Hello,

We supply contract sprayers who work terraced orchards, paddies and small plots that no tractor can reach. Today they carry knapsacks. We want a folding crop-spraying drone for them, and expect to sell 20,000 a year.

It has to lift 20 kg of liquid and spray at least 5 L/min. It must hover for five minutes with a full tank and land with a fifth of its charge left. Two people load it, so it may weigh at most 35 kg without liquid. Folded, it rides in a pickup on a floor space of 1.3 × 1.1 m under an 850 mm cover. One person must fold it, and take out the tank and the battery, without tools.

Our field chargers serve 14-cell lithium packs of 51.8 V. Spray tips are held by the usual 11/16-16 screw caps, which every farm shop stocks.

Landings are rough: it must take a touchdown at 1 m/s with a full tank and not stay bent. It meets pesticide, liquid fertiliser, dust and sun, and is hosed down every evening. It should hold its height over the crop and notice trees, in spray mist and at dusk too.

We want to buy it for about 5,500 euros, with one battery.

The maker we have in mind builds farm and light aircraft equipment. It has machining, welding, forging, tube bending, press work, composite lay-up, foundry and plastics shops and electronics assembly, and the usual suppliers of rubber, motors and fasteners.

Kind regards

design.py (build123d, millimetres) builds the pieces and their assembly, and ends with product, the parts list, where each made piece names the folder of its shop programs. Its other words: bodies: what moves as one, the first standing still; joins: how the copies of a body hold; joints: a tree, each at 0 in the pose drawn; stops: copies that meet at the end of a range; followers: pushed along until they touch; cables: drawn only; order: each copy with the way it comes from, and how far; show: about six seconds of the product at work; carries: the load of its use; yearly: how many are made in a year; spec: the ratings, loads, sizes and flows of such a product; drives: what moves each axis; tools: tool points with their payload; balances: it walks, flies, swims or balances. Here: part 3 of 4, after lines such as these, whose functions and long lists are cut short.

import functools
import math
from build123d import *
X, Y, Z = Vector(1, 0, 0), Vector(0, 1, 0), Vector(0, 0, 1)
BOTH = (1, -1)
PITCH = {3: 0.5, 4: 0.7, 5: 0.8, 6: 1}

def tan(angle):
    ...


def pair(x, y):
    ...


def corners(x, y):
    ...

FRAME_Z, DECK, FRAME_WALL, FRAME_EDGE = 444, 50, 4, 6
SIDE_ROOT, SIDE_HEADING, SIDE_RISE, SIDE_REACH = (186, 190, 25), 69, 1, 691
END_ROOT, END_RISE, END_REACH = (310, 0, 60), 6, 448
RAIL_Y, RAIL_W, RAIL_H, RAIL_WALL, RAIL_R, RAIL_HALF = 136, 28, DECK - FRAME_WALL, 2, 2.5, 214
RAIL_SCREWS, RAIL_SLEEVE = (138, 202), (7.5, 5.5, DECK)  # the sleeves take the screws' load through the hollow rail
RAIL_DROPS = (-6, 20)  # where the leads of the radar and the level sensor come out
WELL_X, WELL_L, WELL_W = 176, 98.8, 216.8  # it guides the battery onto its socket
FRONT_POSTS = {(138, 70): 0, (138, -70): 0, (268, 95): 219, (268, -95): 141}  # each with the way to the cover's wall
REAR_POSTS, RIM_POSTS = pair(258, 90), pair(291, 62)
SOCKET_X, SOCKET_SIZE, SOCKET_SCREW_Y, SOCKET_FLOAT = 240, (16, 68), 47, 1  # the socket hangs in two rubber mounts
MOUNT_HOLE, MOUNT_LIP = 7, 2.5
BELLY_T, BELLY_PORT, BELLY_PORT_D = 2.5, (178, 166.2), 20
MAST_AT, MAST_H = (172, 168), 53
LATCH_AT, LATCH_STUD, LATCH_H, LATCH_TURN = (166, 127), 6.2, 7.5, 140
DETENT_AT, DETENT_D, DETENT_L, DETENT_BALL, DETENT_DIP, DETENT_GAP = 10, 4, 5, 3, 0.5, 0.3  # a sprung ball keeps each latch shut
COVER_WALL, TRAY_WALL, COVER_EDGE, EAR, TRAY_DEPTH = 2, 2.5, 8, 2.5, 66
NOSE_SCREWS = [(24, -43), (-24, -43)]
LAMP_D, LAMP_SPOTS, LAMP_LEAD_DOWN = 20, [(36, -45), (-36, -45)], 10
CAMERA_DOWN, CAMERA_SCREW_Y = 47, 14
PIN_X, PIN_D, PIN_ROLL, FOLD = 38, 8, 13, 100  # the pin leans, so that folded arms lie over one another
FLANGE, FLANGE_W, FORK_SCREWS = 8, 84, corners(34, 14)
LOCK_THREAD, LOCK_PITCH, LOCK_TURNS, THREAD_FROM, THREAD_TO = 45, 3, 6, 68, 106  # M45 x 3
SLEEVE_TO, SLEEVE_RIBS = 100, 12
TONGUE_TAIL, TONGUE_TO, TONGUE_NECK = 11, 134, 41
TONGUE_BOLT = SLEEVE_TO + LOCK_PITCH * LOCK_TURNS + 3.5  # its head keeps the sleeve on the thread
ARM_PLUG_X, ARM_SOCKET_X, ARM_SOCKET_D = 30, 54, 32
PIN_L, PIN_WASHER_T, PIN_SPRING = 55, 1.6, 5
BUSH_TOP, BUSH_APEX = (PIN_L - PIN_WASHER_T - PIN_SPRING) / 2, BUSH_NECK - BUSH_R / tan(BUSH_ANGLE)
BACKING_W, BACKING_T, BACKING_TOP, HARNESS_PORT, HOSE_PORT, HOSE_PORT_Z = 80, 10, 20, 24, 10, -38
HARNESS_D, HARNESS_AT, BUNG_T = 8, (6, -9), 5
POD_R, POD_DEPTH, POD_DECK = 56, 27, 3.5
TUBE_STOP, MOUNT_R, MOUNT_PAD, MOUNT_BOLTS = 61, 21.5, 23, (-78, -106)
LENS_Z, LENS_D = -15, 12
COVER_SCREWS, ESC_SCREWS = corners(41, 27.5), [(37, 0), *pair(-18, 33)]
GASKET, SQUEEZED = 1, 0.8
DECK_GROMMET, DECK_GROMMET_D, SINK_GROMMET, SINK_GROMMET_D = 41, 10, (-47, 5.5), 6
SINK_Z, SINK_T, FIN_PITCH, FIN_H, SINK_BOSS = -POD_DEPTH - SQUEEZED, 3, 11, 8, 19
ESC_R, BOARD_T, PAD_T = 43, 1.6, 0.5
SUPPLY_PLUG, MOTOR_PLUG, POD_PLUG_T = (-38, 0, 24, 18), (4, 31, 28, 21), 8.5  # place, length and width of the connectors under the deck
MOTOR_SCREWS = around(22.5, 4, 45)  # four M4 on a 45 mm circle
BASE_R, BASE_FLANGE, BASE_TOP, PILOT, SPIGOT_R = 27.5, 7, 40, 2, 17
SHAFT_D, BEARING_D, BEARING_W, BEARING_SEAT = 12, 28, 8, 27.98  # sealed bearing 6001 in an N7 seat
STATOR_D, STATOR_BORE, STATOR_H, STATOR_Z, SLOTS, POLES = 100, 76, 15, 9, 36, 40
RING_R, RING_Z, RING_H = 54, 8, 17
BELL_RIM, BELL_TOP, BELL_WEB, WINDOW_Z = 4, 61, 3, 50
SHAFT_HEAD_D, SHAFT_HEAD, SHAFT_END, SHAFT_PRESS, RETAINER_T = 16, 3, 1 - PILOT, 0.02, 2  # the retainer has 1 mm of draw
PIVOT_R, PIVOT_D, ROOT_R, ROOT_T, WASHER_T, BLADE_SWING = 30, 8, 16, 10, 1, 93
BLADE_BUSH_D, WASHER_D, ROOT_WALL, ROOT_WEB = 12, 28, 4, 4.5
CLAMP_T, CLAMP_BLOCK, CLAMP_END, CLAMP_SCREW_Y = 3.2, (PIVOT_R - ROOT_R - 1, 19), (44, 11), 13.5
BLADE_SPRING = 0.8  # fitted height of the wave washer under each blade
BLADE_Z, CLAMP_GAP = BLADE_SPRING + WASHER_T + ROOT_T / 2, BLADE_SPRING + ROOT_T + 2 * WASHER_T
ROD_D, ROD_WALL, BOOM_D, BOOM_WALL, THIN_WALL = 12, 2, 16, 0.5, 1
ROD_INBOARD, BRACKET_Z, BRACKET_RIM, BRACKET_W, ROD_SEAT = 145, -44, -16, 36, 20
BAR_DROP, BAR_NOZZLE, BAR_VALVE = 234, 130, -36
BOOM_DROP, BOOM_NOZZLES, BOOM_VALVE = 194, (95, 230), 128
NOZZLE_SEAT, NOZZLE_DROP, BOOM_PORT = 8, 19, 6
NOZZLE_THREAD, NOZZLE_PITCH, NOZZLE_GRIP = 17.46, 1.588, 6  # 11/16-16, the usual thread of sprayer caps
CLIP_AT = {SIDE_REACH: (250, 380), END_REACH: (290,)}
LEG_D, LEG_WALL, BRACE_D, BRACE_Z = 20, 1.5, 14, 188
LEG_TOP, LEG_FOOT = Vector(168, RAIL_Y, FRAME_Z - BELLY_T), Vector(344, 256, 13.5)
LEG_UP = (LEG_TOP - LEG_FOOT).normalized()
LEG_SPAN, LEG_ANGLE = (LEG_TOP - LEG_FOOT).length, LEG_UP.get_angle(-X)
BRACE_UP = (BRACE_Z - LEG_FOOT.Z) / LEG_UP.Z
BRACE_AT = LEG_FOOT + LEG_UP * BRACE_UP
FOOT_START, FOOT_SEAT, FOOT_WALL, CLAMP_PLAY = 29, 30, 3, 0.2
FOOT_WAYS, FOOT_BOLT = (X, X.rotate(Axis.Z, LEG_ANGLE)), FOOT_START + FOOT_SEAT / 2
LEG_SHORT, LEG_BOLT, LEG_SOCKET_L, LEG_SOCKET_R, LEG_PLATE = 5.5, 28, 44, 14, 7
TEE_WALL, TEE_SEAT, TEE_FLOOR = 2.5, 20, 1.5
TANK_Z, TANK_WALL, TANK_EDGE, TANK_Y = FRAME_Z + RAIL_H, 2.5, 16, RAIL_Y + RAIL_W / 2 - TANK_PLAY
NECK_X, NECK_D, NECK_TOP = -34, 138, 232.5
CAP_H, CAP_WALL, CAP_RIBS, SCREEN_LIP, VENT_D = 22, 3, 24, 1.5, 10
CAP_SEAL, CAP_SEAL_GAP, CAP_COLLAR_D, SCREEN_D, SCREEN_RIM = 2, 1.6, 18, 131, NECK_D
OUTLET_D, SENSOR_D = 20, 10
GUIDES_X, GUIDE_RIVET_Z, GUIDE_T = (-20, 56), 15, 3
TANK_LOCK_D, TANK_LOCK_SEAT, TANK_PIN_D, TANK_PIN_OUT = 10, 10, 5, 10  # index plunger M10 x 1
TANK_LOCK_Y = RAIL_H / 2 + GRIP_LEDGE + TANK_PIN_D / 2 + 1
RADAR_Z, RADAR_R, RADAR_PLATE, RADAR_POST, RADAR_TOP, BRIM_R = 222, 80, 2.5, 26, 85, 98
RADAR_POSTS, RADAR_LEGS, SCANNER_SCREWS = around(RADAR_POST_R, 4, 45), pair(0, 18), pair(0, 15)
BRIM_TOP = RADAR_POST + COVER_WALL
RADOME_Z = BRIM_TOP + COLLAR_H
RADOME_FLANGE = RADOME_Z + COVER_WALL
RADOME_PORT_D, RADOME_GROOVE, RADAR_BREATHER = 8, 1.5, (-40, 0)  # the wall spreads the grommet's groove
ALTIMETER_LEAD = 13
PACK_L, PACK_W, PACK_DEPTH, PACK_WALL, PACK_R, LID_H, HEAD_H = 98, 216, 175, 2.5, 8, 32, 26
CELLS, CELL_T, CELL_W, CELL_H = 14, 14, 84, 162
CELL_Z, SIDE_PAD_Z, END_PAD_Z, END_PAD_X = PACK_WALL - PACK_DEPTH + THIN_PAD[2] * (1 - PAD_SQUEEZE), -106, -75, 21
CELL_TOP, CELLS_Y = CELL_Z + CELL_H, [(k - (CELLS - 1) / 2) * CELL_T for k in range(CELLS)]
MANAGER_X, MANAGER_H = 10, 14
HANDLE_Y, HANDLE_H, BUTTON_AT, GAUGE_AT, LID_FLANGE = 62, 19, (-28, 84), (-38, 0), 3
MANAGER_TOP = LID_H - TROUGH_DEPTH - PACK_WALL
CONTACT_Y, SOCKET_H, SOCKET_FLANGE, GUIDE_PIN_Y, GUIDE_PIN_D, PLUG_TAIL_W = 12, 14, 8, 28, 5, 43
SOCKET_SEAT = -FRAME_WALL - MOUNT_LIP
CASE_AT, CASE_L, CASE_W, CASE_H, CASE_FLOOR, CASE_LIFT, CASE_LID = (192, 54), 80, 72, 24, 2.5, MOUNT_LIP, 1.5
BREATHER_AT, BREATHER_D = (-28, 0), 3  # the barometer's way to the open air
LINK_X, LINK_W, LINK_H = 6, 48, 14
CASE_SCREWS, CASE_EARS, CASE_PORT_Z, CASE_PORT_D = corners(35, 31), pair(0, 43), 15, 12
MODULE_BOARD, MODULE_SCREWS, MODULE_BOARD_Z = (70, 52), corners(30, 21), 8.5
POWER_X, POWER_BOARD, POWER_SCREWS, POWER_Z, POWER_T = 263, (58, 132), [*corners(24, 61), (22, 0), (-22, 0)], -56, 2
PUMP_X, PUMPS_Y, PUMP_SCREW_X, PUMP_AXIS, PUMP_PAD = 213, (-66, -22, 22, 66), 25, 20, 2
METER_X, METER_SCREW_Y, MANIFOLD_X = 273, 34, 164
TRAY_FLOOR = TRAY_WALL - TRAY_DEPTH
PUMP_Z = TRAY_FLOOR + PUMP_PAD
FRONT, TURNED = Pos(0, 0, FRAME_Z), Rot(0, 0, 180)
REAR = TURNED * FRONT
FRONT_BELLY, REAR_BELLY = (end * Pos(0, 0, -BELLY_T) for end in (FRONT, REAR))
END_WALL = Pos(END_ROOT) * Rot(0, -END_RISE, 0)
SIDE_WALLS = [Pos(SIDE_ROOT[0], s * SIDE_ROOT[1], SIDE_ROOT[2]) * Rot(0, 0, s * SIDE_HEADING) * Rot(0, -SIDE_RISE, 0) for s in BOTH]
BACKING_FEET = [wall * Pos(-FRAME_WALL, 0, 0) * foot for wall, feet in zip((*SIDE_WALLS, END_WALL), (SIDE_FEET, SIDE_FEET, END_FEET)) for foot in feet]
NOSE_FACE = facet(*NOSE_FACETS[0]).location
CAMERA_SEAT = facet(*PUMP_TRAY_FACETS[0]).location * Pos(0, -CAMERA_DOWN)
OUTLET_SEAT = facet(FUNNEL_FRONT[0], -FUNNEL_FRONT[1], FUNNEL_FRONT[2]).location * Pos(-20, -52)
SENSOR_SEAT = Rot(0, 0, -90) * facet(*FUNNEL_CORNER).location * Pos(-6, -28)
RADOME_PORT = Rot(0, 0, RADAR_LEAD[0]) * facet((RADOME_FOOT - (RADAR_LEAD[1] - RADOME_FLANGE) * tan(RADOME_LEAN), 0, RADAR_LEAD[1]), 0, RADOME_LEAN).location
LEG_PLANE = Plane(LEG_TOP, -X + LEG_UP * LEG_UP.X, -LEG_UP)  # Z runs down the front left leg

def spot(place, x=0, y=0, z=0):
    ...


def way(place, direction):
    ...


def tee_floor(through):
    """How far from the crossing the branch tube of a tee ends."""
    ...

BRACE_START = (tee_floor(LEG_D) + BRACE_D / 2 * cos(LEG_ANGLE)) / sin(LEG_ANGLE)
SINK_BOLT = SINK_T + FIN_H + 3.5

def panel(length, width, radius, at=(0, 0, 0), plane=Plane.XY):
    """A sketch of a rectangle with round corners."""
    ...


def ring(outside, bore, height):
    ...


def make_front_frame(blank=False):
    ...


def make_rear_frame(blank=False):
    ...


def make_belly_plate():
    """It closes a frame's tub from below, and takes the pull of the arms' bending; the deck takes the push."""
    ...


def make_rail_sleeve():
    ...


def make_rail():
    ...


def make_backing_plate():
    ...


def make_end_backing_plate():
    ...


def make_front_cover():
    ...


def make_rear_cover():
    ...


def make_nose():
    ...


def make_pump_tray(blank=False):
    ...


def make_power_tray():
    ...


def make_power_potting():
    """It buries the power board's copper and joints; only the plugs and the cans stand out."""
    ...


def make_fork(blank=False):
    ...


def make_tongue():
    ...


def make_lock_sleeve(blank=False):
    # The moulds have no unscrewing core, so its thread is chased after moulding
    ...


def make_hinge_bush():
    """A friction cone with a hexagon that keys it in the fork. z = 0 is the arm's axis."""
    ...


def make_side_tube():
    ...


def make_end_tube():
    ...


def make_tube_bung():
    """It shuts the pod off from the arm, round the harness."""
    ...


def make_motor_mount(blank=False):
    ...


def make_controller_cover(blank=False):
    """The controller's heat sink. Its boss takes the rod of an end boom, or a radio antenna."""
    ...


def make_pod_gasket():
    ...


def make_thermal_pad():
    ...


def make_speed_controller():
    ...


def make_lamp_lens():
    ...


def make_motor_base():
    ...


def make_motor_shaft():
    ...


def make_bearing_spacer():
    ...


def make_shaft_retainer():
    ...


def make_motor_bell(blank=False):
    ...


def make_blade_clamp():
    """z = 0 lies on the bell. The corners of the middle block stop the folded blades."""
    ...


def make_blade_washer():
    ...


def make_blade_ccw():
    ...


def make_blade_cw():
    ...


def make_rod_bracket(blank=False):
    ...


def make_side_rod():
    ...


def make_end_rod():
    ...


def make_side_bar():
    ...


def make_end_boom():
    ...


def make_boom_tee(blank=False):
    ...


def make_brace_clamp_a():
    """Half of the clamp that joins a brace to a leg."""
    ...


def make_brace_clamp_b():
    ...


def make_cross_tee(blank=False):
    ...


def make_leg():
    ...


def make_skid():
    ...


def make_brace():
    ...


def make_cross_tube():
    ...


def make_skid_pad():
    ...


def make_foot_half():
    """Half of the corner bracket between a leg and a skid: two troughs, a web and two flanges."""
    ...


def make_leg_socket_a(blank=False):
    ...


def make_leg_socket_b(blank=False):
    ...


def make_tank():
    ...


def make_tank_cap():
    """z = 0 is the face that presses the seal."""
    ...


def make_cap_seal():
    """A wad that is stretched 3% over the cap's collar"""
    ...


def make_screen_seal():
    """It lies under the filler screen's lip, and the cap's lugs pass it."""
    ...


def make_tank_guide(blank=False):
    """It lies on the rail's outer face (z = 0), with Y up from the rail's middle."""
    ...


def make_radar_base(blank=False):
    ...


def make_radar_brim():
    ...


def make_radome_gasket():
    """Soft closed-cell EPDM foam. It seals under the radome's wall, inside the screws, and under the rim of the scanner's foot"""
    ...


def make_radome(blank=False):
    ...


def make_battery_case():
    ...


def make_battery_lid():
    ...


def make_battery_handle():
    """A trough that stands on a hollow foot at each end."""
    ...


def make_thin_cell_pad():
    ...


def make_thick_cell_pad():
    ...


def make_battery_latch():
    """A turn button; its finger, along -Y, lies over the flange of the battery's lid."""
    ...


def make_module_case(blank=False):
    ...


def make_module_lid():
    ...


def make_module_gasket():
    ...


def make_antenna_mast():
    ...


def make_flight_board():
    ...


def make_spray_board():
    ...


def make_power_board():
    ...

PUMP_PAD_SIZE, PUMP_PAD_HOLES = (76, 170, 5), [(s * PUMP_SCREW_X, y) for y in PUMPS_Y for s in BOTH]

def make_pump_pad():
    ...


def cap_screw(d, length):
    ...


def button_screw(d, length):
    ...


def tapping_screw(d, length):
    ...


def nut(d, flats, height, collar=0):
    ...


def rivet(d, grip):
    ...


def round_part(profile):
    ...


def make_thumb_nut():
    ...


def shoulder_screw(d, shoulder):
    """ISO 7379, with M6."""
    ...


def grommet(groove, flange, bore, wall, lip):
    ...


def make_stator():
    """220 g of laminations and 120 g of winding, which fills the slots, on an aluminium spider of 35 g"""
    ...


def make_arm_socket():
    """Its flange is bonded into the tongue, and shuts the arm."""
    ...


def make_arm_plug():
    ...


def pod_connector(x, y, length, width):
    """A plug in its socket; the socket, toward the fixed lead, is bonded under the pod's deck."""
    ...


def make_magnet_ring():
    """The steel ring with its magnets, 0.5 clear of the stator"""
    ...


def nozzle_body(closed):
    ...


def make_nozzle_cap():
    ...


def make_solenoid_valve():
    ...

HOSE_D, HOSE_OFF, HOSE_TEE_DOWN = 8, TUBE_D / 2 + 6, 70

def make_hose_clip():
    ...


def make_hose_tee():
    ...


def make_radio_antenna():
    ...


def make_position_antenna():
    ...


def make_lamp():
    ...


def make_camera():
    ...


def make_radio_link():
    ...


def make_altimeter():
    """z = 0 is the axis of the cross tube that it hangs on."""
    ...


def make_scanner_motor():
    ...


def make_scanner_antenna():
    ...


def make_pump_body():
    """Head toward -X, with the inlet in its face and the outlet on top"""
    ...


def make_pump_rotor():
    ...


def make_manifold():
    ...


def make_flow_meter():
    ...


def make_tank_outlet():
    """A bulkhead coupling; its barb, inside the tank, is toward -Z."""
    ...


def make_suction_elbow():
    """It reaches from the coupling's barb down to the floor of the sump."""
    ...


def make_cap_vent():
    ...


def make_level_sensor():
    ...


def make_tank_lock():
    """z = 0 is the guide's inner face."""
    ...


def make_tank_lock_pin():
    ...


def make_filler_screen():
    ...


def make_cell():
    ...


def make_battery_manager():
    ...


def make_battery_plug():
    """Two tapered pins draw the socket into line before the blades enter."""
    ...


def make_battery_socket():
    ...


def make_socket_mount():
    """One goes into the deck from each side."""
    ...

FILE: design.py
def make_latch_detent():
    r, bore = DETENT_D / 2 + 0.02, DETENT_BALL / 2 + 0.03
    return round_part([(bore, 0), (r, 0), (r, DETENT_L), (0, DETENT_L), (0, DETENT_L - 0.5), (bore, DETENT_L - 0.5)])


def make_detent_ball():
    with BuildPart() as part:
        Sphere(DETENT_BALL / 2)
    return part.part


def make_battery_button():
    return round_part([(0, 2.5), (4.5, 2.5), (4.5, 1.5), (7.5, 1.5), (7.5, 0), (6, 0), (6, -16), (0, -16)])


def make_charge_gauge():
    with BuildPart() as part:
        extrude(panel(11, 39, 3), 1)
        extrude(panel(8, 36, 2), -6)
    return part.part


# ---- Where the copies stand
class Arm:
    """The places along one arm. Arms are numbered anticlockwise from the nose; odd rotors turn anticlockwise."""

    def __init__(self, number, root, reach, folds_up, azimuth):
        self.number, self.root, self.reach, self.folds_up, self.azimuth = number, root, reach, folds_up, azimuth
        self.at_end, self.sense = reach == END_REACH, 1 if number % 2 else -1
        self.body = f"arm {number}"
        self.fork = root * Rot(PIN_ROLL + (0 if folds_up else 180), 0, 0)
        self.pin = self.fork * Pos(PIN_X, 0, 0)
        self.screw = self.pin * Rot(0 if folds_up else 180, 0, 0)  # its head is on top
        self.pod = root * Pos(reach, 0, 0)
        self.bung = self.pod * Pos(-TUBE_STOP - BUNG_T, 0, 0) * Rot(90, 90 if folds_up else -90, 0) * Pos(0, 0, -BUNG_T / 2)
        self.sink = self.pod * Pos(0, 0, SINK_Z)
        self.board = self.sink * Pos(0, 0, PAD_T)
        self.rotor = self.pod * Rot(0, 0, azimuth)
        self.pivots = [self.rotor * Rot(0, 0, turn) * Pos(PIVOT_R, 0, BELL_TOP) for turn in (0, 180)]
        self.rod = self.pod * Pos(0 if self.at_end else -ROD_INBOARD, 0, 0)
        self.rod_bolt = self.rod * Pos(0, 0, SINK_Z - SINK_BOLT if self.at_end else BRACKET_Z + ROD_SEAT / 2) * Rot(-90, 0, 0)
        self.rod_grip = 9.1 if self.at_end else BRACKET_W / 2
        self.boom = self.rod * (Pos(0, 0, -BOOM_DROP) * Rot(0, 0, 90) if self.at_end else Pos(0, 0, -BAR_DROP))
        self.tee = self.boom * Rot(90, 0, 0)
        self.end_nozzles = [self.boom * Rot(0, 0, turn) * Pos(BOOM_NOZZLES[1] if self.at_end else BAR_NOZZLE, 0, 0) for turn in (0, 180)]
        self.mid_nozzles = [self.boom * Rot(0, 0, turn) * Pos(BOOM_NOZZLES[0], 0, 0) for turn in (0, 180)] * self.at_end
        self.valves = [self.boom * Pos(x, 0, 0) for x in ((BOOM_VALVE, -BOOM_VALVE) if self.at_end else (BAR_VALVE,))]
        self.clips = [root * Pos(x, 0, 0) * Rot(-90 * self.at_end, 0, 0) for x in CLIP_AT[reach]]


ARMS = [Arm(1, FRONT * END_WALL, END_REACH, True, 46), Arm(2, FRONT * SIDE_WALLS[0], SIDE_REACH, True, -87), Arm(3, REAR * SIDE_WALLS[1], SIDE_REACH, False, -30),
        Arm(4, REAR * END_WALL, END_REACH, True, -36), Arm(5, REAR * SIDE_WALLS[0], SIDE_REACH, True, 31), Arm(6, FRONT * SIDE_WALLS[1], SIDE_REACH, False, 53)]
END_ARMS, SIDE_ARMS, RADIO_ARMS = [a for a in ARMS if a.at_end], [a for a in ARMS if not a.at_end], [ARMS[1], ARMS[5]]
FLIP = Rot(180, 0, 0)
QUARTERS = corners(1, 1)


def quarter(vector, i, j):
    return Vector(i * vector.X, j * vector.Y, vector.Z)


FEET = [Plane(quarter(LEG_FOOT, i, j), -i * X, (-i * X).cross(quarter(LEG_UP, i, j))).location for i, j in QUARTERS]
LEGS = [foot * Rot(0, 0, LEG_ANGLE) for foot in FEET]
LEG_SOCKETS = [Plane(*(quarter(v, i, j) for v in (LEG_TOP, LEG_PLANE.x_dir, LEG_PLANE.z_dir))).location for i, j in QUARTERS]
BRACE_CLAMPS = [leg * Pos(BRACE_UP, 0, 0) * FLIP for leg in LEGS]
CROSS_TEES = [Pos(0, j * BRACE_AT.Y, BRACE_Z) * Rot(0, 0, 90 + 90 * j) for j in BOTH]
SKIDS = [foot * Pos(LEG_FOOT.X, 0, 0) for foot in FEET[:2]]
BRACES = [place * Rot(0, 0, LEG_ANGLE) * Pos(BRACE_AT.X, 0, 0) for place in BRACE_CLAMPS[:2]]
# Each leg's four bolts: the middle of what they pass through, and half its width
GEAR_BOLTS = [bolt for foot, leg in zip(FEET, LEGS) for bolt in (
    *((p, LEG_D / 2 + FOOT_WALL + 0.5) for p in (foot * Pos(FOOT_BOLT, 0, 0), leg * Pos(FOOT_BOLT, 0, 0), leg * Pos(BRACE_UP, 0, 0))),
    (leg * Pos(LEG_SPAN - LEG_BOLT, 0, 0), LEG_SOCKET_R + 0.05))]
RAILS = [FRONT * Pos(0, j * RAIL_Y, RAIL_H / 2) * Rot(90 - 90 * j, 0, 0) for j in BOTH]
RAIL_SEATS = [FRONT * Pos(i * x, j * RAIL_Y, DECK) for i, j in QUARTERS for x in RAIL_SCREWS]
GUIDES = [FRONT * Plane((x, j * (RAIL_Y + RAIL_W / 2), RAIL_H / 2), -j * X, j * Y).location for j in BOTH for x in GUIDES_X]
TANK, RADAR, PACK = Pos(0, 0, TANK_Z), Pos(0, 0, RADAR_Z), REAR * Pos(WELL_X, 0, DECK)
NECK = TANK * Pos(NECK_X, 0, NECK_TOP + CAP_SEAL_GAP)
CAP = NECK * Pos(0, 0, SCREEN_LIP + CAP_SEAL_GAP)
SOCKET, NOSE = REAR * Pos(SOCKET_X, 0, DECK), FRONT * END_WALL
LATCHES = [REAR * Pos(x, y, DECK) * Rot(0, 0, turn) for (x, y), turn in zip(pair(*LATCH_AT), (0, 180))]
TANK_LOCKS = [guide * Pos(0, TANK_LOCK_Y) for guide in GUIDES]
THIN_PADS = [PACK * Pos(0, 0, CELL_Z) * FLIP, *(PACK * Pos(s * CELL_W / 2, 0, SIDE_PAD_Z) * Rot(0, 90 * s, 0) for s in BOTH)]
THICK_PADS = [PACK * Pos(0, 0, CELL_TOP), *(PACK * Pos(i * END_PAD_X, j * CELLS * CELL_T / 2, END_PAD_Z) * Rot(-90 * j, 0, 0) for i, j in QUARTERS)]
MASTS = [REAR * Pos(x, y, DECK) for x, y in pair(*MAST_AT)]
CASES = [FRONT * Pos(x, y, DECK + CASE_LIFT) for x, y in pair(*CASE_AT)]  # flight control on the left, spray control on the right
MODULE_BOARDS = [case * Pos(0, 0, MODULE_BOARD_Z) * TURNED for case in CASES]
LID_TOPS = [case * Pos(0, 0, CASE_H + SQUEEZED + CASE_LID) for case in CASES]
BREATHERS = [*(lid * Pos(*BREATHER_AT) for lid in LID_TOPS), RADAR * Pos(*RADAR_BREATHER, RADAR_POST) * FLIP]
LINK = LID_TOPS[1] * Pos(LINK_X, 0)
PUMPS = [FRONT_BELLY * Pos(PUMP_X, y, PUMP_Z) for y in PUMPS_Y]
METER, MANIFOLD = FRONT_BELLY * Pos(METER_X, 0, TRAY_FLOOR), FRONT_BELLY * Pos(MANIFOLD_X, 0, PUMP_Z + PUMP_AXIS)
POWER, CAMERA = REAR_BELLY * Pos(POWER_X, 0, POWER_Z), FRONT_BELLY * CAMERA_SEAT
LAMPS = [NOSE * NOSE_FACE * Pos(u, v) for u, v in LAMP_SPOTS]


def tee_rivet(place, start, branch, angle=90):
    return place * Rot(0, 0, angle) * Pos(start + TEE_SEAT / 2, 0, branch / 2 + TEE_WALL)


if __name__ == "__main__":
    piece = functools.cache(lambda make, *sizes: make(*sizes))
    lock_nut = nut(4, 7, 3.2, 1.8)
    assembly = Compound(children=[
        FRONT * make_front_frame(),  # Front frame-1
        REAR * make_rear_frame(),  # Rear frame-1
        *[p * piece(make_rail) for p in RAILS],  # Rail
        *[p * piece(make_belly_plate) for p in (FRONT_BELLY, REAR_BELLY)],  # Belly plate
        *[end * p * FLIP * button_screw(5, 12) for end in (FRONT_BELLY, REAR_BELLY) for p in BACKING_FEET],  # Belly screw
        *[end * Pos(x, y, DECK) * cap_screw(4, 60) for end in (FRONT, REAR) for x, y in RIM_POSTS],  # Rim bolt
        *[end * Pos(x, y) * FLIP * lock_nut for end in (FRONT_BELLY, REAR_BELLY) for x, y in RIM_POSTS],  # Rim nut
        *[end * Pos(x, y) * piece(grommet, BELLY_PORT_D, 22, 18.4, BELLY_T, 0.8) for end in (FRONT_BELLY, REAR_BELLY) for x, y in pair(*BELLY_PORT)],  # Hose grommet
        *[p * FLIP * piece(make_rail_sleeve) for p in RAIL_SEATS],  # Rail sleeve
        *[p * piece(ring, 10, 5.3, 1) for p in RAIL_SEATS],  # Rail washer
        *[p * Pos(0, 0, 1) * cap_screw(5, 60) for p in RAIL_SEATS],  # Rail screw
        FRONT * make_front_cover(),  # Front cover-1
        REAR * make_rear_cover(),  # Rear cover-1
        FRONT_BELLY * make_pump_tray(),  # Pump tray-1
        REAR_BELLY * make_power_tray(),  # Power tray-1
        *[end * Pos(x, y, DECK + EAR) * tapping_screw(4.2, 16) for end, at in ((FRONT, FRONT_POSTS), (REAR, REAR_POSTS)) for x, y in at],  # Cover screw
        *[end * Pos(x, y, -EAR) * FLIP * tapping_screw(4.2, 19) for end, at in ((FRONT_BELLY, FRONT_POSTS), (REAR_BELLY, REAR_POSTS)) for x, y in at],  # Tray screw
        NOSE * make_nose(),  # Nose-1
        *[NOSE * Pos(EAR, y, z) * Rot(0, 90, 0) * button_screw(4, 16) for y, z in NOSE_SCREWS],  # Nose screw
        *[p * piece(make_lamp) for p in LAMPS],  # Lamp
        CAMERA * make_camera(),  # Camera-1
        *[CAMERA * Pos(s * CAMERA_SCREW_Y, 0, -TRAY_WALL) * FLIP * button_screw(3, 8) for s in BOTH],  # Camera screw

        *[a.fork * piece(make_fork) for a in ARMS],  # Fork
        *[a.root * Pos(-FRAME_WALL, 0, 0) * piece(make_backing_plate) for a in SIDE_ARMS],  # Backing plate
        *[a.root * Pos(-FRAME_WALL, 0, 0) * piece(make_end_backing_plate) for a in END_ARMS],  # End backing plate
        *[a.root * Pos(-FRAME_WALL - BACKING_T, 0, 0) * Rot(0, 90, 0) * piece(grommet, HARNESS_PORT, 28, 22, FRAME_WALL + BACKING_T, 1) for a in ARMS],  # Root grommet
        *[FRONT * Pos(x, -RAIL_Y, 0) * piece(grommet, 10, 13, 8, RAIL_WALL, 1) for x in RAIL_DROPS],  # Rail grommet
        RADAR * Pos(ALTIMETER_LEAD, 0, 0) * grommet(7.7, 10, 4, RADAR_PLATE, 1),  # Radar grommet-1
        *[a.root * Pos(FLANGE, y, z) * Rot(0, 90, 0) * button_screw(5, 20) for a in ARMS for y, z in FORK_SCREWS],  # Fork screw
        *[a.screw * Pos(0, 0, PIN_L - BUSH_TOP) * piece(shoulder_screw, PIN_D, PIN_L) for a in ARMS],  # Hinge screw

        *[a.screw * Pos(0, 0, BUSH_TOP + PIN_WASHER_T) * piece(ring, 16, 8.2, PIN_SPRING) for a in ARMS],  # Hinge spring
        *[a.screw * Pos(0, 0, BUSH_TOP) * piece(ring, 16, 8.4, PIN_WASHER_T) for a in ARMS],  # Upper hinge washer
        *[a.screw * FLIP * Pos(0, 0, BUSH_TOP) * piece(ring, 18, 6.4, PIN_WASHER_T) for a in ARMS],  # Lower hinge washer
        *[a.screw * FLIP * Pos(0, 0, BUSH_TOP + PIN_WASHER_T) * nut(6, 10, 5.2, 1.8) for a in ARMS],  # Hinge nut
        *[a.pin * piece(make_tongue) for a in ARMS],  # Tongue
        *[a.screw * Rot(turn, 0, 0) * piece(make_hinge_bush) for a in ARMS for turn in (0, 180)],  # Hinge bush
        *[a.pin * Pos(ARM_SOCKET_X, 0, 0) * piece(make_arm_socket) for a in ARMS],  # Arm socket
        *[a.pin * Pos(ARM_SOCKET_X, 0, 0) * piece(make_arm_plug) for a in ARMS],  # Arm plug
        *[a.pin * piece(make_lock_sleeve) for a in ARMS],  # Lock sleeve
        *[a.root * piece(make_side_tube) for a in SIDE_ARMS],  # Side tube
        *[a.root * piece(make_end_tube) for a in END_ARMS],  # End tube
        *[a.bung * piece(make_tube_bung) for a in ARMS],  # Tube bung
        *[a.pin * Pos(TONGUE_BOLT, 0, TONGUE_NECK / 2) * cap_screw(4, 50) for a in ARMS],  # Tongue bolt
        *[a.pin * Pos(TONGUE_BOLT, 0, -TONGUE_NECK / 2) * Rot(180, 0, 30) * lock_nut for a in ARMS],  # Tongue nut
        *[p * piece(make_hose_clip) for a in ARMS for p in a.clips],  # Hose clip

        *[a.pod * piece(make_motor_mount) for a in ARMS],  # Motor mount
        *[a.pod * Pos(x, 0, MOUNT_PAD) * cap_screw(4, 75) for a in SIDE_ARMS for x in MOUNT_BOLTS],  # Side mount bolt
        *[a.pod * Pos(x, 0, MOUNT_PAD) * cap_screw(4, 55) for a in END_ARMS for x in MOUNT_BOLTS],  # End mount bolt
        *[a.pod * Pos(x, 0, -MOUNT_PAD) * FLIP * lock_nut for a in END_ARMS for x in MOUNT_BOLTS],  # End mount nut
        *[a.pod * Pos(MOUNT_BOLTS[0], 0, BRACKET_Z) * FLIP * lock_nut for a in SIDE_ARMS],  # Side mount nut
        *[a.pod * Pos(MOUNT_BOLTS[1], 0, BRACKET_Z) * FLIP * piece(make_thumb_nut) for a in SIDE_ARMS],  # Thumb nut
        *[a.pod * Pos(POD_R + LENS_Z * tan(1), 0, LENS_Z) * Pos(0.12, 0, 0) * Rot(0, 90, 0) * piece(make_lamp_lens) for a in ARMS],  # Lamp lens
        *[a.sink * piece(make_pod_gasket) for a in ARMS],  # Pod gasket
        *[a.sink * piece(make_controller_cover) for a in ARMS],  # Controller cover
        *[a.sink * Pos(x, y, -SINK_T) * FLIP * cap_screw(3, 10) for a in ARMS for x, y in COVER_SCREWS],  # Pod screw
        *[a.pod * Pos(DECK_GROMMET, 0, -POD_DECK) * piece(grommet, DECK_GROMMET_D, 13, 7, POD_DECK, 1.2) for a in ARMS],  # Motor grommet
        *[a.sink * Pos(*SINK_GROMMET, -SINK_T) * piece(grommet, SINK_GROMMET_D, 8, 4.4, SINK_T, 1) for a in ARMS],  # Valve grommet
        *[a.sink * piece(make_thermal_pad) for a in ARMS],  # Thermal pad
        *[a.board * piece(make_speed_controller) for a in ARMS],  # Speed controller
        *[a.board * Pos(x, y, BOARD_T) * button_screw(3, 6) for a in ARMS for x, y in ESC_SCREWS],  # Controller screw
        *[a.pod * piece(pod_connector, *SUPPLY_PLUG) for a in ARMS],  # Supply connector
        *[a.pod * piece(pod_connector, *MOTOR_PLUG) for a in ARMS],  # Motor connector
        *[a.pod * piece(make_motor_base) for a in ARMS],  # Motor base
        *[a.pod * Pos(x, y, -POD_DECK) * FLIP * button_screw(4, 10) for a in ARMS for x, y in MOTOR_SCREWS],  # Motor screw
        *[a.pod * Pos(0, 0, STATOR_Z) * piece(make_stator) for a in ARMS],  # Stator
        *[a.pod * Pos(0, 0, z) * piece(ring, BEARING_D, 17.6, BEARING_W) for a in ARMS for z in (-PILOT, BASE_TOP - BEARING_W)],  # Bearing outer ring
        *[a.pod * Pos(0, 0, z) * piece(ring, 17.1, SHAFT_D, BEARING_W) for a in ARMS for z in (-PILOT, BASE_TOP - BEARING_W)],  # Bearing inner ring
        *[a.pod * Pos(0, 0, BEARING_W - PILOT) * piece(make_bearing_spacer) for a in ARMS],  # Bearing spacer
        *[a.rotor * piece(make_motor_shaft) for a in ARMS],  # Motor shaft
        *[a.rotor * Pos(0, 0, -PILOT) * FLIP * piece(make_shaft_retainer) for a in ARMS],  # Shaft retainer
        *[a.rotor * Pos(0, 0, -PILOT - RETAINER_T) * FLIP * button_screw(5, 10) for a in ARMS],  # Retainer screw
        *[a.rotor * piece(make_motor_bell) for a in ARMS],  # Motor bell
        *[a.rotor * Pos(0, 0, RING_Z) * piece(make_magnet_ring) for a in ARMS],  # Magnet ring
        *[a.rotor * Pos(0, 0, BELL_TOP) * piece(make_blade_clamp) for a in ARMS],  # Blade clamp
        *[a.rotor * Pos(0, s * CLAMP_SCREW_Y, BELL_TOP + CLAMP_GAP + CLAMP_T) * cap_screw(4, 25) for a in ARMS for s in BOTH],  # Clamp screw
        *[p * Pos(0, 0, CLAMP_GAP + CLAMP_T) * piece(shoulder_screw, PIVOT_D, CLAMP_GAP + CLAMP_T) for a in ARMS for p in a.pivots],  # Blade screw
        *[p * piece(ring, 17, 8.4, BLADE_SPRING) for a in ARMS for p in a.pivots],  # Blade spring
        *[p * Pos(0, 0, z) * piece(make_blade_washer) for a in ARMS for p in a.pivots for z in (BLADE_SPRING, CLAMP_GAP - WASHER_T)],  # Blade washer
        *[p * Pos(0, 0, BLADE_Z) * piece(make_blade_ccw) for a in ARMS[0::2] for p in a.pivots],  # Blade CCW
        *[p * Pos(0, 0, BLADE_Z) * piece(make_blade_cw) for a in ARMS[1::2] for p in a.pivots],  # Blade CW
        *[p * Pos(0, 0, BLADE_Z - ROOT_T / 2) * piece(ring, BLADE_BUSH_D, PIVOT_D + 0.05, ROOT_T) for a in ARMS for p in a.pivots],  # Blade bush
        *[a.sink * Pos(0, 0, -SINK_T) * piece(make_radio_antenna) for a in RADIO_ARMS],  # Radio antenna

        *[a.pod * piece(make_rod_bracket) for a in SIDE_ARMS],  # Rod bracket
        *[a.rod * Rot(0, 90, 0) * piece(make_side_rod) for a in SIDE_ARMS],  # Side rod
        *[a.rod * Rot(0, 90, 0) * piece(make_end_rod) for a in END_ARMS],  # End rod
        *[a.rod_bolt * Pos(0, 0, a.rod_grip) * cap_screw(3, 40) for a in SIDE_ARMS],  # Side rod bolt
        *[a.rod_bolt * Pos(0, 0, a.rod_grip) * cap_screw(3, 25) for a in END_ARMS],  # End rod bolt
        *[a.rod_bolt * FLIP * Pos(0, 0, a.rod_grip) * nut(3, 5.5, 2.4, 1.6) for a in ARMS],  # Rod nut
        *[a.tee * piece(make_boom_tee) for a in ARMS],  # Boom tee
        *[tee_rivet(a.tee, tee_floor(BOOM_D), ROD_D) * rivet(3, 17) for a in ARMS],  # Boom rivet
        *[a.boom * piece(make_side_bar) for a in SIDE_ARMS],  # Side bar
        *[a.boom * piece(make_end_boom) for a in END_ARMS],  # End boom
        *[p * piece(make_solenoid_valve) for a in ARMS for p in a.valves],  # Solenoid valve
        *[p * piece(nozzle_body, True) for a in ARMS for p in a.end_nozzles],  # End nozzle
        *[p * piece(nozzle_body, False) for a in ARMS for p in a.mid_nozzles],  # Middle nozzle
        *[p * Pos(0, 0, -NOZZLE_DROP) * piece(make_nozzle_cap) for a in ARMS for p in a.end_nozzles + a.mid_nozzles],  # Nozzle cap
        *[a.rod * Pos(0, 0, -HOSE_TEE_DOWN) * piece(make_hose_tee) for a in END_ARMS],  # Hose tee

        *[LEG_SOCKETS[k] * piece(make_leg_socket_a) for k in (0, 3)],  # Leg socket A
        *[LEG_SOCKETS[k] * piece(make_leg_socket_b) for k in (1, 2)],  # Leg socket B
        *[p * piece(make_leg) for p in LEGS],  # Leg
        *[p * piece(make_foot_half) for foot, leg in zip(FEET, LEGS) for p in (foot, leg * FLIP)],  # Foot half
        *[p * piece(make_skid) for p in SKIDS],  # Skid
        *[p * Pos(FOOT_START + FOOT_SEAT, 0, 0) * Rot(0, 90, 0) * piece(make_skid_pad) for p in FEET],  # Skid pad
        *[p * piece(make_brace_clamp_a) for p in BRACE_CLAMPS],  # Brace clamp A
        *[p * FLIP * piece(make_brace_clamp_b) for p in BRACE_CLAMPS],  # Brace clamp B
        *[p * piece(make_brace) for p in BRACES],  # Brace
        *[p * piece(make_cross_tee) for p in CROSS_TEES],  # Cross tee
        Pos(0, 0, BRACE_Z) * Rot(0, 0, 90) * make_cross_tube(),  # Cross tube-1
        *[p * Pos(0, 0, half) * button_screw(4, 35) for p, half in GEAR_BOLTS],  # Gear bolt
        *[p * Pos(0, 0, -half) * FLIP * lock_nut for p, half in GEAR_BOLTS],  # Gear nut
        *[tee_rivet(p, BRACE_START, BRACE_D, LEG_ANGLE) * rivet(3, 19) for p in BRACE_CLAMPS],  # Gear rivet
        *[tee_rivet(p, tee_floor(BRACE_D), BRACE_D) * rivet(3, 19) for p in CROSS_TEES],  # Gear rivet

        RADAR * make_radar_base(),  # Radar base-1
        RADAR * make_radar_brim(),  # Radar brim-1
        RADAR * Pos(0, 0, BRIM_TOP) * make_radome_gasket(),  # Radome gasket-1
        RADAR * make_radome(),  # Radome-1
        RADAR * RADOME_PORT * Pos(0, 0, -(COVER_WALL + RADOME_GROOVE) / 2) * grommet(RADOME_PORT_D, 11, 4, RADOME_GROOVE, 1.5),  # Radome grommet-1
        RADAR * Pos(0, 0, RADOME_Z) * make_scanner_motor(),  # Scanner motor-1
        RADAR * Pos(0, 0, RADOME_Z) * make_scanner_antenna(),  # Scanner antenna-1
        Pos(0, 0, BRACE_Z) * make_altimeter(),  # Altimeter-1
        *[RADAR * Pos(x, y, RADAR_PLATE) * cap_screw(4, 50) for x, y in RADAR_LEGS],  # Radar bolt
        *[RADAR * Pos(x, y, RADAR_POST) * FLIP * button_screw(3, 10) for x, y in SCANNER_SCREWS],  # Scanner screw
        *[RADAR * Pos(x, y, RADOME_FLANGE) * cap_screw(3, 12) for x, y in RADAR_POSTS],  # Radome screw

        TANK * make_tank(),  # Tank-1
        CAP * make_tank_cap(),  # Tank cap-1
        CAP * FLIP * make_cap_seal(),  # Cap seal-1
        NECK * FLIP * make_screen_seal(),  # Screen seal-1
        CAP * make_cap_vent(),  # Cap vent-1
        NECK * make_filler_screen(),  # Filler screen-1
        TANK * OUTLET_SEAT * make_tank_outlet(),  # Tank outlet-1
        TANK * OUTLET_SEAT * Pos(0, 0, -TANK_WALL) * FLIP * nut(OUTLET_D, 30, 10),  # Outlet nut-1
        TANK * OUTLET_SEAT * make_suction_elbow(),  # Suction elbow-1
        TANK * SENSOR_SEAT * make_level_sensor(),  # Level sensor-1
        TANK * SENSOR_SEAT * Pos(0, 0, -TANK_WALL) * FLIP * nut(SENSOR_D, 16, 5),  # Sensor nut-1
        *[p * piece(make_tank_guide) for p in GUIDES],  # Tank guide
        *[p * Pos(0, s * GUIDE_RIVET_Z, GUIDE_T) * rivet(4, GUIDE_T + RAIL_WALL) for p in GUIDES for s in BOTH],  # Guide rivet
        *[p * piece(make_tank_lock) for p in TANK_LOCKS],  # Tank lock
        *[p * piece(make_tank_lock_pin) for p in TANK_LOCKS],  # Tank lock pin

        FRONT_BELLY * Pos(PUMP_X, 0, TRAY_FLOOR) * make_pump_pad(),  # Pump pad-1
        *[p * piece(make_pump_body) for p in PUMPS],  # Pump body
        *[p * piece(make_pump_rotor) for p in PUMPS],  # Pump rotor
        *[FRONT_BELLY * Pos(PUMP_X + x, y, -TRAY_DEPTH) * FLIP * button_screw(3, 10) for x, y in PUMP_PAD_HOLES],  # Pump screw
        MANIFOLD * make_manifold(),  # Manifold-1
        METER * make_flow_meter(),  # Flow meter-1
        *[METER * Pos(x, y, -TRAY_WALL) * FLIP * button_screw(3, 10) for x, y in pair(0, METER_SCREW_Y)],  # Meter screw

        PACK * make_battery_case(),  # Battery case-1
        PACK * make_battery_lid(),  # Battery lid-1
        PACK * Pos(0, 0, LID_H) * make_battery_handle(),  # Battery handle-1
        *[PACK * Pos(x, y, LID_H + PACK_WALL) * tapping_screw(4.2, 16) for x, y in pair(0, HANDLE_Y)],  # Handle screw
        *[PACK * Pos(0, y, CELL_Z) * piece(make_cell) for y in CELLS_Y],  # Cell
        *[p * piece(make_thin_cell_pad) for p in THIN_PADS],  # Thin cell pad
        *[p * piece(make_thick_cell_pad) for p in THICK_PADS],  # Thick cell pad
        PACK * Pos(MANAGER_X, 0, MANAGER_TOP) * make_battery_manager(),  # Battery manager-1
        PACK * Pos(*BUTTON_AT, LID_H) * make_battery_button(),  # Battery button-1
        PACK * Pos(*GAUGE_AT, LID_H) * make_charge_gauge(),  # Charge gauge-1
        SOCKET * make_battery_plug(),  # Battery plug-1
        SOCKET * make_battery_socket(),  # Battery socket-1
        *[SOCKET * Pos(x, y) * side * piece(make_socket_mount) for side in (Pos(0, 0), Pos(0, 0, -FRAME_WALL) * FLIP) for x, y in pair(0, SOCKET_SCREW_Y)],  # Socket mount
        *[SOCKET * Pos(x, y, MOUNT_LIP) * piece(ring, 12, 3.2, 1) for x, y in pair(0, SOCKET_SCREW_Y)],  # Socket washer
        *[SOCKET * Pos(x, y, MOUNT_LIP + 1) * button_screw(3, 16) for x, y in pair(0, SOCKET_SCREW_Y)],  # Socket screw
        *[p * piece(make_battery_latch) for p in LATCHES],  # Battery latch
        *[p * Pos(0, DETENT_AT, DETENT_GAP) * piece(make_latch_detent) for p in LATCHES],  # Latch detent
        *[p * Pos(0, DETENT_AT, DETENT_BALL / 2 - DETENT_DIP) * piece(make_detent_ball) for p in LATCHES],  # Detent ball
        *[p * Pos(0, 0, LATCH_H - 0.6) * piece(ring, 12, 6.4, 0.6) for p in LATCHES],  # Latch spring
        *[p * Pos(0, 0, LATCH_H) * piece(ring, 12, 3.2, 1) for p in LATCHES],  # Latch washer
        *[p * Pos(0, 0, LATCH_H + 1) * tapping_screw(2.9, 9.5) for p in LATCHES],  # Latch screw

        POWER * make_power_board(),  # Power board-1
        *[POWER * Pos(x, y, POWER_T) * tapping_screw(2.9, 9.5) for x, y in POWER_SCREWS],  # Power screw
        REAR_BELLY * make_power_potting(),  # Power potting-1
        *[p * piece(make_module_case) for p in CASES],  # Module case
        *[p * Pos(0, 0, CASE_H) * piece(make_module_gasket) for p in CASES],  # Module gasket
        *[p * Pos(0, 0, CASE_H + SQUEEZED) * piece(make_module_lid) for p in CASES],  # Module lid
        *[p * Pos(x, y) * button_screw(3, 8) for p in LID_TOPS for x, y in CASE_SCREWS],  # Lid screw
        *[p * round_part([(0, 0), (5, 0), (5, 0.3), (0, 0.3)]) for p in BREATHERS],  # Breather patch
        LINK * make_radio_link(),  # Radio link-1
        MODULE_BOARDS[0] * make_flight_board(),  # Flight board-1
        MODULE_BOARDS[1] * make_spray_board(),  # Spray board-1
        *[p * Pos(x, y, MODULE_BOARD_Z + BOARD_T) * button_screw(3, 6) for p in CASES for x, y in MODULE_SCREWS],  # Board screw
        *[p * Pos(CASE_L / 2 - 2.9, 0, CASE_PORT_Z) * Rot(0, 90, 0) * piece(grommet, CASE_PORT_D, 15, 9.5, 2.7, 1.5) for p in CASES],  # Cable grommet
        *[p * Pos(x, y, 0) * piece(grommet, MOUNT_HOLE, 11, 3.6, CASE_FLOOR, CASE_LIFT) for p in CASES for x, y in CASE_EARS],  # Isolator
        *[p * Pos(x, y, CASE_FLOOR + CASE_LIFT) * tapping_screw(3.5, 19) for p in CASES for x, y in CASE_EARS],  # Module screw
        *[p * piece(make_antenna_mast) for p in MASTS],  # Antenna mast
        *[p * Pos(0, 0, MAST_H) * piece(make_position_antenna) for p in MASTS],  # Position antenna
        *[p * Pos(0, 0, -FRAME_WALL) * FLIP * nut(10, 16, 5) for p in MASTS],  # Antenna nut
    ])


# ---- Pieces
NYLON, CAST, WROUGHT = "PA6-GF30", "aluminium A380", "aluminium 6061-T6"
ANODISED = "#1e1f22 paint"  # anodised and dyed black
BLACK, PAINTED, COVER_GREY, RUBBER, STEEL = "#17181a plastic", "#1b1c1f paint", "#a9bac4 plastic", "black rubber", "stainless steel"


def thread(male, d, start, end, pitch=None):
    return {"male": male, "d": d, "pitch": pitch or PITCH[d], "from": start, "to": end}


def made(material, finish, *names, **more):
    return {name: {"folder": name.lower().replace(" ", "_"), "material": material, "finish": finish, **more} for name in names}


def bought(what, *names, **more):
    return {name: {"bought": what, **more} for name in names}


MOTOR = "frameless brushless outrunner motor 10015, 75 rpm/V, 51.8 V 2400 W"
BEARING = "deep-groove ball bearing 6001-2RS C3, 12 x 28 x 8"  # both rings are pressed, which takes up a normal clearance
PUMP = "brushless motor with driver and diaphragm pump head, 51.8 V 25 W, 1.5 L/min, 5 bar, FKM seals"
SCANNER = "24 GHz radar scanner with direct-drive motor, encoder and slip ring, 51.8 V 12 W, and a 12 V outlet"
NOZZLE = "wet-boom nozzle for 16 mm tube with anti-drip valve, screw cap and fan tip 110-01 (0.39 L/min at 3 bar), FKM seals"
CONNECTOR = "blind-mate blade connector with guide pins, 60 V 300 A"
PLUNGER = "index plunger M10 x 1 with spring and rest position, 5 mm pin, 10 mm stroke"
DETENT = "press-in spring ball plunger 4 x 5, 6 N"
PIECES = {
    **made(NYLON, BLACK, "Front frame", "Rear frame"),
    **made(WROUGHT, ANODISED, "Side tube", "End tube", "Side rod", "End rod"),
    **made(WROUGHT, ANODISED, "Rail", "Belly plate", "Backing plate", "End backing plate", "Skid", "Brace", "Cross tube", "Motor base", "Blade clamp"),
    **made("aluminium 7075-T6", ANODISED, "Leg"),  # they spring back from a touchdown at 1 m/s with a full tank
    **made("stainless steel 316", PAINTED, "Side bar", "End boom"),  # the spray liquid stands in them
    **made(WROUGHT, ANODISED, "Tongue", threads=[thread(True, LOCK_THREAD, (THREAD_FROM, 0, 0), (THREAD_TO, 0, 0), LOCK_PITCH)]),
    **made(NYLON, BLACK, "Lock sleeve", threads=[thread(False, LOCK_THREAD, (THREAD_FROM, 0, 0), (SLEEVE_TO, 0, 0), LOCK_PITCH)]),
    **made(CAST, PAINTED, "Fork", "Motor mount", "Controller cover", "Motor bell", "Leg socket A", "Leg socket B", "Radar base", "Module case"),
    **made(NYLON, BLACK, "Blade CCW", "Blade CW", "Rod bracket", "Boom tee", "Cross tee", "Brace clamp A", "Brace clamp B", "Foot half",
           "Tank guide", "Antenna mast", "Battery latch", "Hinge bush"),
    **made("ASA", COVER_GREY, "Front cover", "Nose"),
    **made("ASA", "#c9ccca plastic", "Rear cover", "Radar brim"),
    **made("ASA", "#343c44 plastic", "Radome"),
    **made("ASA", BLACK, "Pump tray"),
    **made("PC-ABS V0", BLACK, "Power tray", "Battery case", "Battery lid", "Battery handle"),
    **made("HDPE", "#e9e7dc plastic", "Tank"),
    **made("PP", "#e6d9bc plastic", "Tank cap"),
    **made("stainless steel 304", STEEL, "Motor shaft", "Shaft retainer", "Bearing spacer", "Rail sleeve"),
    **made("acetal (POM)", "#d8d8d2 plastic", "Blade washer"),
    **made("foam", "dark grey rubber", "Thin cell pad", "Thick cell pad", "Radome gasket"),
    **made("PC", "clear", "Lamp lens"),
    **made("aluminium 5052-H32", ANODISED, "Module lid"),
    **made("rubber EPDM", RUBBER, "Pod gasket", "Module gasket", "Cap seal", "Screen seal", "Pump pad", "Skid pad", "Tube bung"),
    **made("silicone", "grey rubber", "Thermal pad"),
    **made("FR4", "green plastic", "Speed controller", "Power board", "Flight board", "Spray board"),
    # Screws in tapped metal, and nuts without a nylon ring, are set with threadlocker.
    **bought("ISO4762 M3x10", "Pod screw", finish=STEEL),
    **bought("ISO4762 M3x12", "Radome screw", finish=STEEL),
    **bought("ISO4762 M3x25", "End rod bolt", finish=STEEL),
    **bought("ISO4762 M3x40", "Side rod bolt", finish=STEEL),
    **bought("ISO4762 M4x25", "Clamp screw", finish=STEEL),
    **bought("ISO4762 M4x50", "Tongue bolt", "Radar bolt", finish=STEEL),
    **bought("ISO4762 M4x55", "End mount bolt", finish=STEEL),
    **bought("ISO4762 M4x60", "Rim bolt", finish=STEEL),
    **bought("ISO4762 M4x75", "Side mount bolt", finish=STEEL),
    **bought("ISO4762 M5x60", "Rail screw", finish=STEEL),
    **bought("ISO7380 M3x6", "Controller screw", "Board screw", finish=STEEL),
    **bought("ISO7380 M3x8", "Camera screw", "Lid screw", finish=STEEL),
    **bought("ISO7380 M3x10", "Pump screw", "Meter screw", "Scanner screw", finish=STEEL),
    **bought("ISO7380 M3x16", "Socket screw", finish=STEEL),
    **bought("ISO7380 M4x10", "Motor screw", finish=STEEL),
    **bought("ISO7380 M4x16", "Nose screw", finish=STEEL),
    **bought("ISO7380 M4x35", "Gear bolt", finish=STEEL),
    **bought("ISO7380 M5x10", "Retainer screw", finish=STEEL),
    **bought("ISO7380 M5x12", "Belly screw", finish=STEEL),
    **bought("ISO7380 M5x20", "Fork screw", finish=STEEL),
    **bought("TAPPING 2.9x9.5", "Power screw", "Latch screw", finish=STEEL),
    **bought("TAPPING 3.5x19", "Module screw", finish=STEEL),
    **bought("TAPPING 4.2x16", "Cover screw", "Handle screw", finish=STEEL),
    **bought("TAPPING 4.2x19", "Tray screw", finish=STEEL),
    **bought("ISO10511 M3", "Rod nut", finish=STEEL),
    **bought("ISO10511 M4", "Tongue nut", "End mount nut", "Side mount nut", "Gear nut", "Rim nut", finish=STEEL),
    **bought("ISO7040 M6", "Hinge nut", finish=STEEL),
    **bought("DIN466 M4", "Thumb nut", finish="#d9703c paint"),
    **bought("ISO4035 M10x1", "Antenna nut", "Sensor nut", finish=STEEL),
    **bought("ISO4035 M20x1.5", "Outlet nut", finish=STEEL),
    **bought("ISO7089 M5", "Rail washer", finish=STEEL),
    **bought("wave spring washer 6.4 x 12, 1.2 free, 20 N at 0.6", "Latch spring", finish=STEEL, material=STEEL, grams=0.2),
    **bought("wave spring washer 8.4 x 17, 1.8 free, 50 N at 0.8", "Blade spring", finish=STEEL, material=STEEL, grams=0.4),
    **bought("pack of five disc springs DIN 2093 A16 in series, 6.25 free, 950 N at 5", "Hinge spring", finish=STEEL, material=STEEL, grams=5),
    **bought("ISO7089 M8", "Upper hinge washer", finish=STEEL),
    **bought("wide washer 6.4 x 18 x 1.6", "Lower hinge washer", finish=STEEL, material=STEEL, grams=3),
    **bought("RIVET 3x17", "Boom rivet", finish=STEEL),
    **bought("RIVET 3x19", "Gear rivet", finish=STEEL),
    **bought("RIVET 4x5", "Guide rivet", finish=STEEL),  # blind rivets, set from outside the rail
    **bought(BEARING, "Bearing outer ring", "Bearing inner ring", finish=STEEL, material="steel"),
    **bought("wide washer 3.2 x 12 x 1", "Latch washer", "Socket washer", finish=STEEL, material=STEEL, grams=1),
    **bought("shoulder screw ISO 7379 8 x 16 M6", "Blade screw", finish=STEEL, material=STEEL, grams=14, threads=[thread(True, 6, (0, 0, -16), (0, 0, -27))]),
    **bought("shoulder screw ISO 7379 8 x 55 M6", "Hinge screw", finish=STEEL, material=STEEL, grams=29, threads=[thread(True, 6, (0, 0, -PIN_L), (0, 0, -PIN_L - 11))]),
    **bought("sintered bronze bush 8 x 12 x 10", "Blade bush", finish="bronze", material="sintered bronze", grams=4),
    **bought(MOTOR, "Stator", finish="copper", material="steel", grams=375),
    **bought(MOTOR, "Magnet ring", finish=STEEL, material="steel", grams=135),
    **bought(NOZZLE, "End nozzle", "Middle nozzle", finish=BLACK, material="PA6", grams=12,
             threads=[thread(True, NOZZLE_THREAD, (0, 0, -NOZZLE_DROP), (0, 0, -NOZZLE_DROP - NOZZLE_GRIP), NOZZLE_PITCH)]),
    **bought(NOZZLE, "Nozzle cap", finish="#d9602e plastic", material="PA6", grams=6, threads=[thread(False, NOZZLE_THREAD, (0, 0, 0), (0, 0, -NOZZLE_GRIP), NOZZLE_PITCH)]),
    **bought("solenoid valve 12 V 3 W on a saddle for 16 mm tube, FKM seals", "Solenoid valve", finish=BLACK, material="PA6", grams=55),
    **bought("hose clip 36 / 8", "Hose clip", finish=BLACK, material="PA6", grams=3),
    **bought("hose tee 8 mm with clip for 12 mm rod", "Hose tee", finish=BLACK, material="PP", grams=8),
    **bought(PUMP, "Pump body", finish=BLACK, material="PP", grams=190, threads=[thread(False, 3, (s * PUMP_SCREW_X, 0, 0), (s * PUMP_SCREW_X, 0, 6.5)) for s in BOTH]),
    **bought(PUMP, "Pump rotor", finish=STEEL, material=STEEL, grams=60),
    **bought("plug-in manifold, 12 mm to 4 x 8 mm", "Manifold", finish=BLACK, material="PP", grams=20),
    **bought("four-channel electromagnetic flow meter 12 V 2 W", "Flow meter", finish=BLACK, material="PP", grams=180,
             threads=[thread(False, 3, (x, y, 0), (x, y, 9)) for x, y in pair(0, METER_SCREW_Y)]),
    **bought("bulkhead coupling M20 with 12 mm barb, shut-off valve and FKM O-ring", "Tank outlet", finish="#4a4a38 plastic", material="PP", grams=25,
             threads=[thread(True, OUTLET_D, (0, 0, 0), (0, 0, -15), 1.5)]),
    **bought("suction elbow 12 mm with stainless mesh in its foot", "Suction elbow", finish="#4a4a38 plastic", material="PP", grams=6),
    **bought("level sensor M10 with FKM O-ring, 12 V", "Level sensor", finish=BLACK, material="PP", grams=15, threads=[thread(True, SENSOR_D, (0, 0, 0), (0, 0, -12), 1)]),
    **bought("filler basket 138 with stainless mesh", "Filler screen", finish="#e0a040 plastic", material="PP", grams=45),
    **bought("push-in vent valve 10 mm", "Cap vent", finish="grey rubber", material="silicone", grams=1),
    **bought(SCANNER, "Scanner motor", finish=PAINTED, material="aluminium", grams=110, threads=[thread(False, 3, (x, y, 0), (x, y, 8)) for x, y in SCANNER_SCREWS]),
    **bought(SCANNER, "Scanner antenna", finish="green paint", material="aluminium", grams=80),
    **bought("radar altimeter 12 V 3 W, IP67", "Altimeter", finish=BLACK, material="PC", grams=170, threads=[thread(False, 4, (x, y, -7), (x, y, -17)) for x, y in RADAR_LEGS]),
    **bought("forward camera 12 V 2 W, IP67", "Camera", finish=BLACK, material="PC", grams=55,
             threads=[thread(False, 3, (s * CAMERA_SCREW_Y, 0, 0), (s * CAMERA_SCREW_Y, 0, 8)) for s in BOTH]),
    **bought("2.4 GHz control and video link with H.264 encoder and camera port, 10 Mbit/s, 3 km, 12 V 6 W, IP67", "Radio link", finish=PAINTED, material="aluminium", grams=45),
    **bought("breather membrane 10 on a self-adhesive polyester ring", "Breather patch", finish="white plastic", material="PET", grams=0.03),
    **bought("LED spotlight 12 V 3 W, IP67", "Lamp", finish="aluminium", material="aluminium", grams=18),
    **bought("RTK helix antenna on an M10 stem", "Position antenna", finish=BLACK, material="PC", grams=35, threads=[thread(True, 10, (0, 0, -50), (0, 0, -65), 1)]),
    **bought("2.4 GHz rod antenna", "Radio antenna", finish=BLACK, material="PC", grams=12),
    **bought("lithium polymer pouch cell 3.7 V 18 Ah 20 C", "Cell", finish="aluminium", material="aluminium", grams=400),
    **bought("14S battery protection module with thermistor, fuse and main switch, 51.8 V 300 A", "Battery manager", finish="green paint", material="aluminium", grams=220),
    **bought("sealed push button switch 12 mm", "Battery button", finish="grey plastic", material="PC", grams=5),
    **bought("charge gauge with four LEDs", "Charge gauge", finish="#3f8f4f plastic", material="PC", grams=3),
    **bought(CONNECTOR + ", plug", "Battery plug", finish="#c9a227 plastic", material="PA6", grams=45),
    **bought(CONNECTOR + ", socket", "Battery socket", finish="#c9a227 plastic", material="PA6", grams=70,
             threads=[thread(False, 3, (x, y, SOCKET_SEAT), (x, y, SOCKET_SEAT - SOCKET_FLANGE)) for x, y in pair(0, SOCKET_SCREW_Y)]),
    **bought("sealed push-pull connector, 60 V 2 x 60 A with four signal contacts and a coaxial one", "Arm socket", "Arm plug", finish=BLACK, material="PA6", grams=12),
    **bought("keyed connector, 60 V 2 x 60 A with four signal contacts", "Supply connector", finish="#c9a227 plastic", material="PA6", grams=8),
    **bought("keyed connector MR60, 3 x 60 A", "Motor connector", finish="#c9a227 plastic", material="PA6", grams=9),
    **bought("potting resin, two-part polyurethane", "Power potting", finish=BLACK, material="resin", grams=85),
    **bought(PLUNGER, "Tank lock", finish=STEEL, material=STEEL, grams=9, threads=[thread(True, TANK_LOCK_D, (0, 0, TANK_LOCK_SEAT), (0, 0, 0), 1)]),

    **bought(PLUNGER, "Tank lock pin", finish=BLACK, material=STEEL, grams=8),
    **bought(DETENT, "Latch detent", finish=STEEL, material=STEEL, grams=0.3),
    **bought(DETENT, "Detent ball", finish=STEEL, material=STEEL, grams=0.1),
    **bought("cable grommet 12", "Cable grommet", finish=RUBBER, material="rubber EPDM", grams=1),
    **bought("cable grommet 10", "Motor grommet", "Rail grommet", finish=RUBBER, material="rubber EPDM", grams=1),
    **bought("cable grommet 24", "Root grommet", finish=RUBBER, material="rubber EPDM", grams=2),
    **bought("cable grommet 20", "Hose grommet", finish=RUBBER, material="rubber EPDM", grams=1),
    **bought("cable grommet 8", "Radar grommet", finish=RUBBER, material="rubber EPDM", grams=0.5),
    **bought("sealing cable grommet 8, groove 1.5", "Radome grommet", finish=RUBBER, material="rubber EPDM", grams=0.4),
    **bought("cable grommet 6", "Valve grommet", finish=RUBBER, material="rubber EPDM", grams=0.3),
    **bought("vibration grommet 7 with steel sleeve", "Isolator", finish="#3a6fb0 rubber", material="silicone", grams=1),
    **bought("flanged vibration bush 7 x 12 with steel sleeve", "Socket mount", finish="#3a6fb0 rubber", material="silicone", grams=0.5),
}


def copies(name, count, lot=0):
    """The names of one lot of a piece's copies."""
    return [f"{name}-{lot * count + k + 1}" for k in range(count)]


def of(arm, name, count=1, among=ARMS):
    """The copies of a piece that belong to an arm. count: how many each arm has, or a function that says so."""
    counts = [count(a) if callable(count) else count for a in among]
    first = sum(counts[:among.index(arm)]) if arm in among else 0
    return [f"{name}-{first + k + 1}" for k in range(counts[among.index(arm)] if arm in among else 0)]


def put(names, direction=Z, travel=30):
    return {"put": [names] if isinstance(names, str) else names, "from": direction, "travel": travel}


def group(name, first, *steps):
    return {"group": name, "steps": [{"put": [first]}, *steps]}


def hinge(name, on, moves, place, axis=Z, **more):
    return {"name": name, "type": "hinge", "on": on, "moves": moves, "at": spot(place), "axis": way(place, axis), **more}


def slide(name, on, moves, place, travel, **more):
    return {**hinge(name, on, moves, place, range=[0, travel], **more), "type": "slide"}


def stowed(arm):
    """Joint values that free an arm: its sleeve run back, and its blades laid side by side, clear of what it passes."""
    n, heading = arm.number, 195 if arm.at_end else 180 if arm.folds_up else 125
    return {f"lock {n}": 360 * LOCK_TURNS, f"rotor {n}": heading - 90 - arm.azimuth, f"blade {n}a": 90, f"blade {n}b": -90}


def folded(arms):
    return {f"fold {a.number}": FOLD for a in arms}


BODIES, JOINS, JOINTS, STOPS, FOLLOWERS, DRIVES = {"frame": []}, [], [], [], [], []
ROOT_STEPS, ARM_STEPS, BLADE_STEPS = {}, [], []
STOWED = {key: value for a in ARMS for key, value in stowed(a).items()}
# The lower side arms fold first, then the upper ones; the lower blades are swung across the ends, and the end arms fold last.
LOWER_ARMS, UPPER_ARMS = ([a for a in SIDE_ARMS if a.folds_up == up] for up in (False, True))
TUCKED = {f"rotor {a.number}": STOWED[f"rotor {a.number}"] - 204 for a in LOWER_ARMS}  # 198 would leave the folded craft 1.34 m long
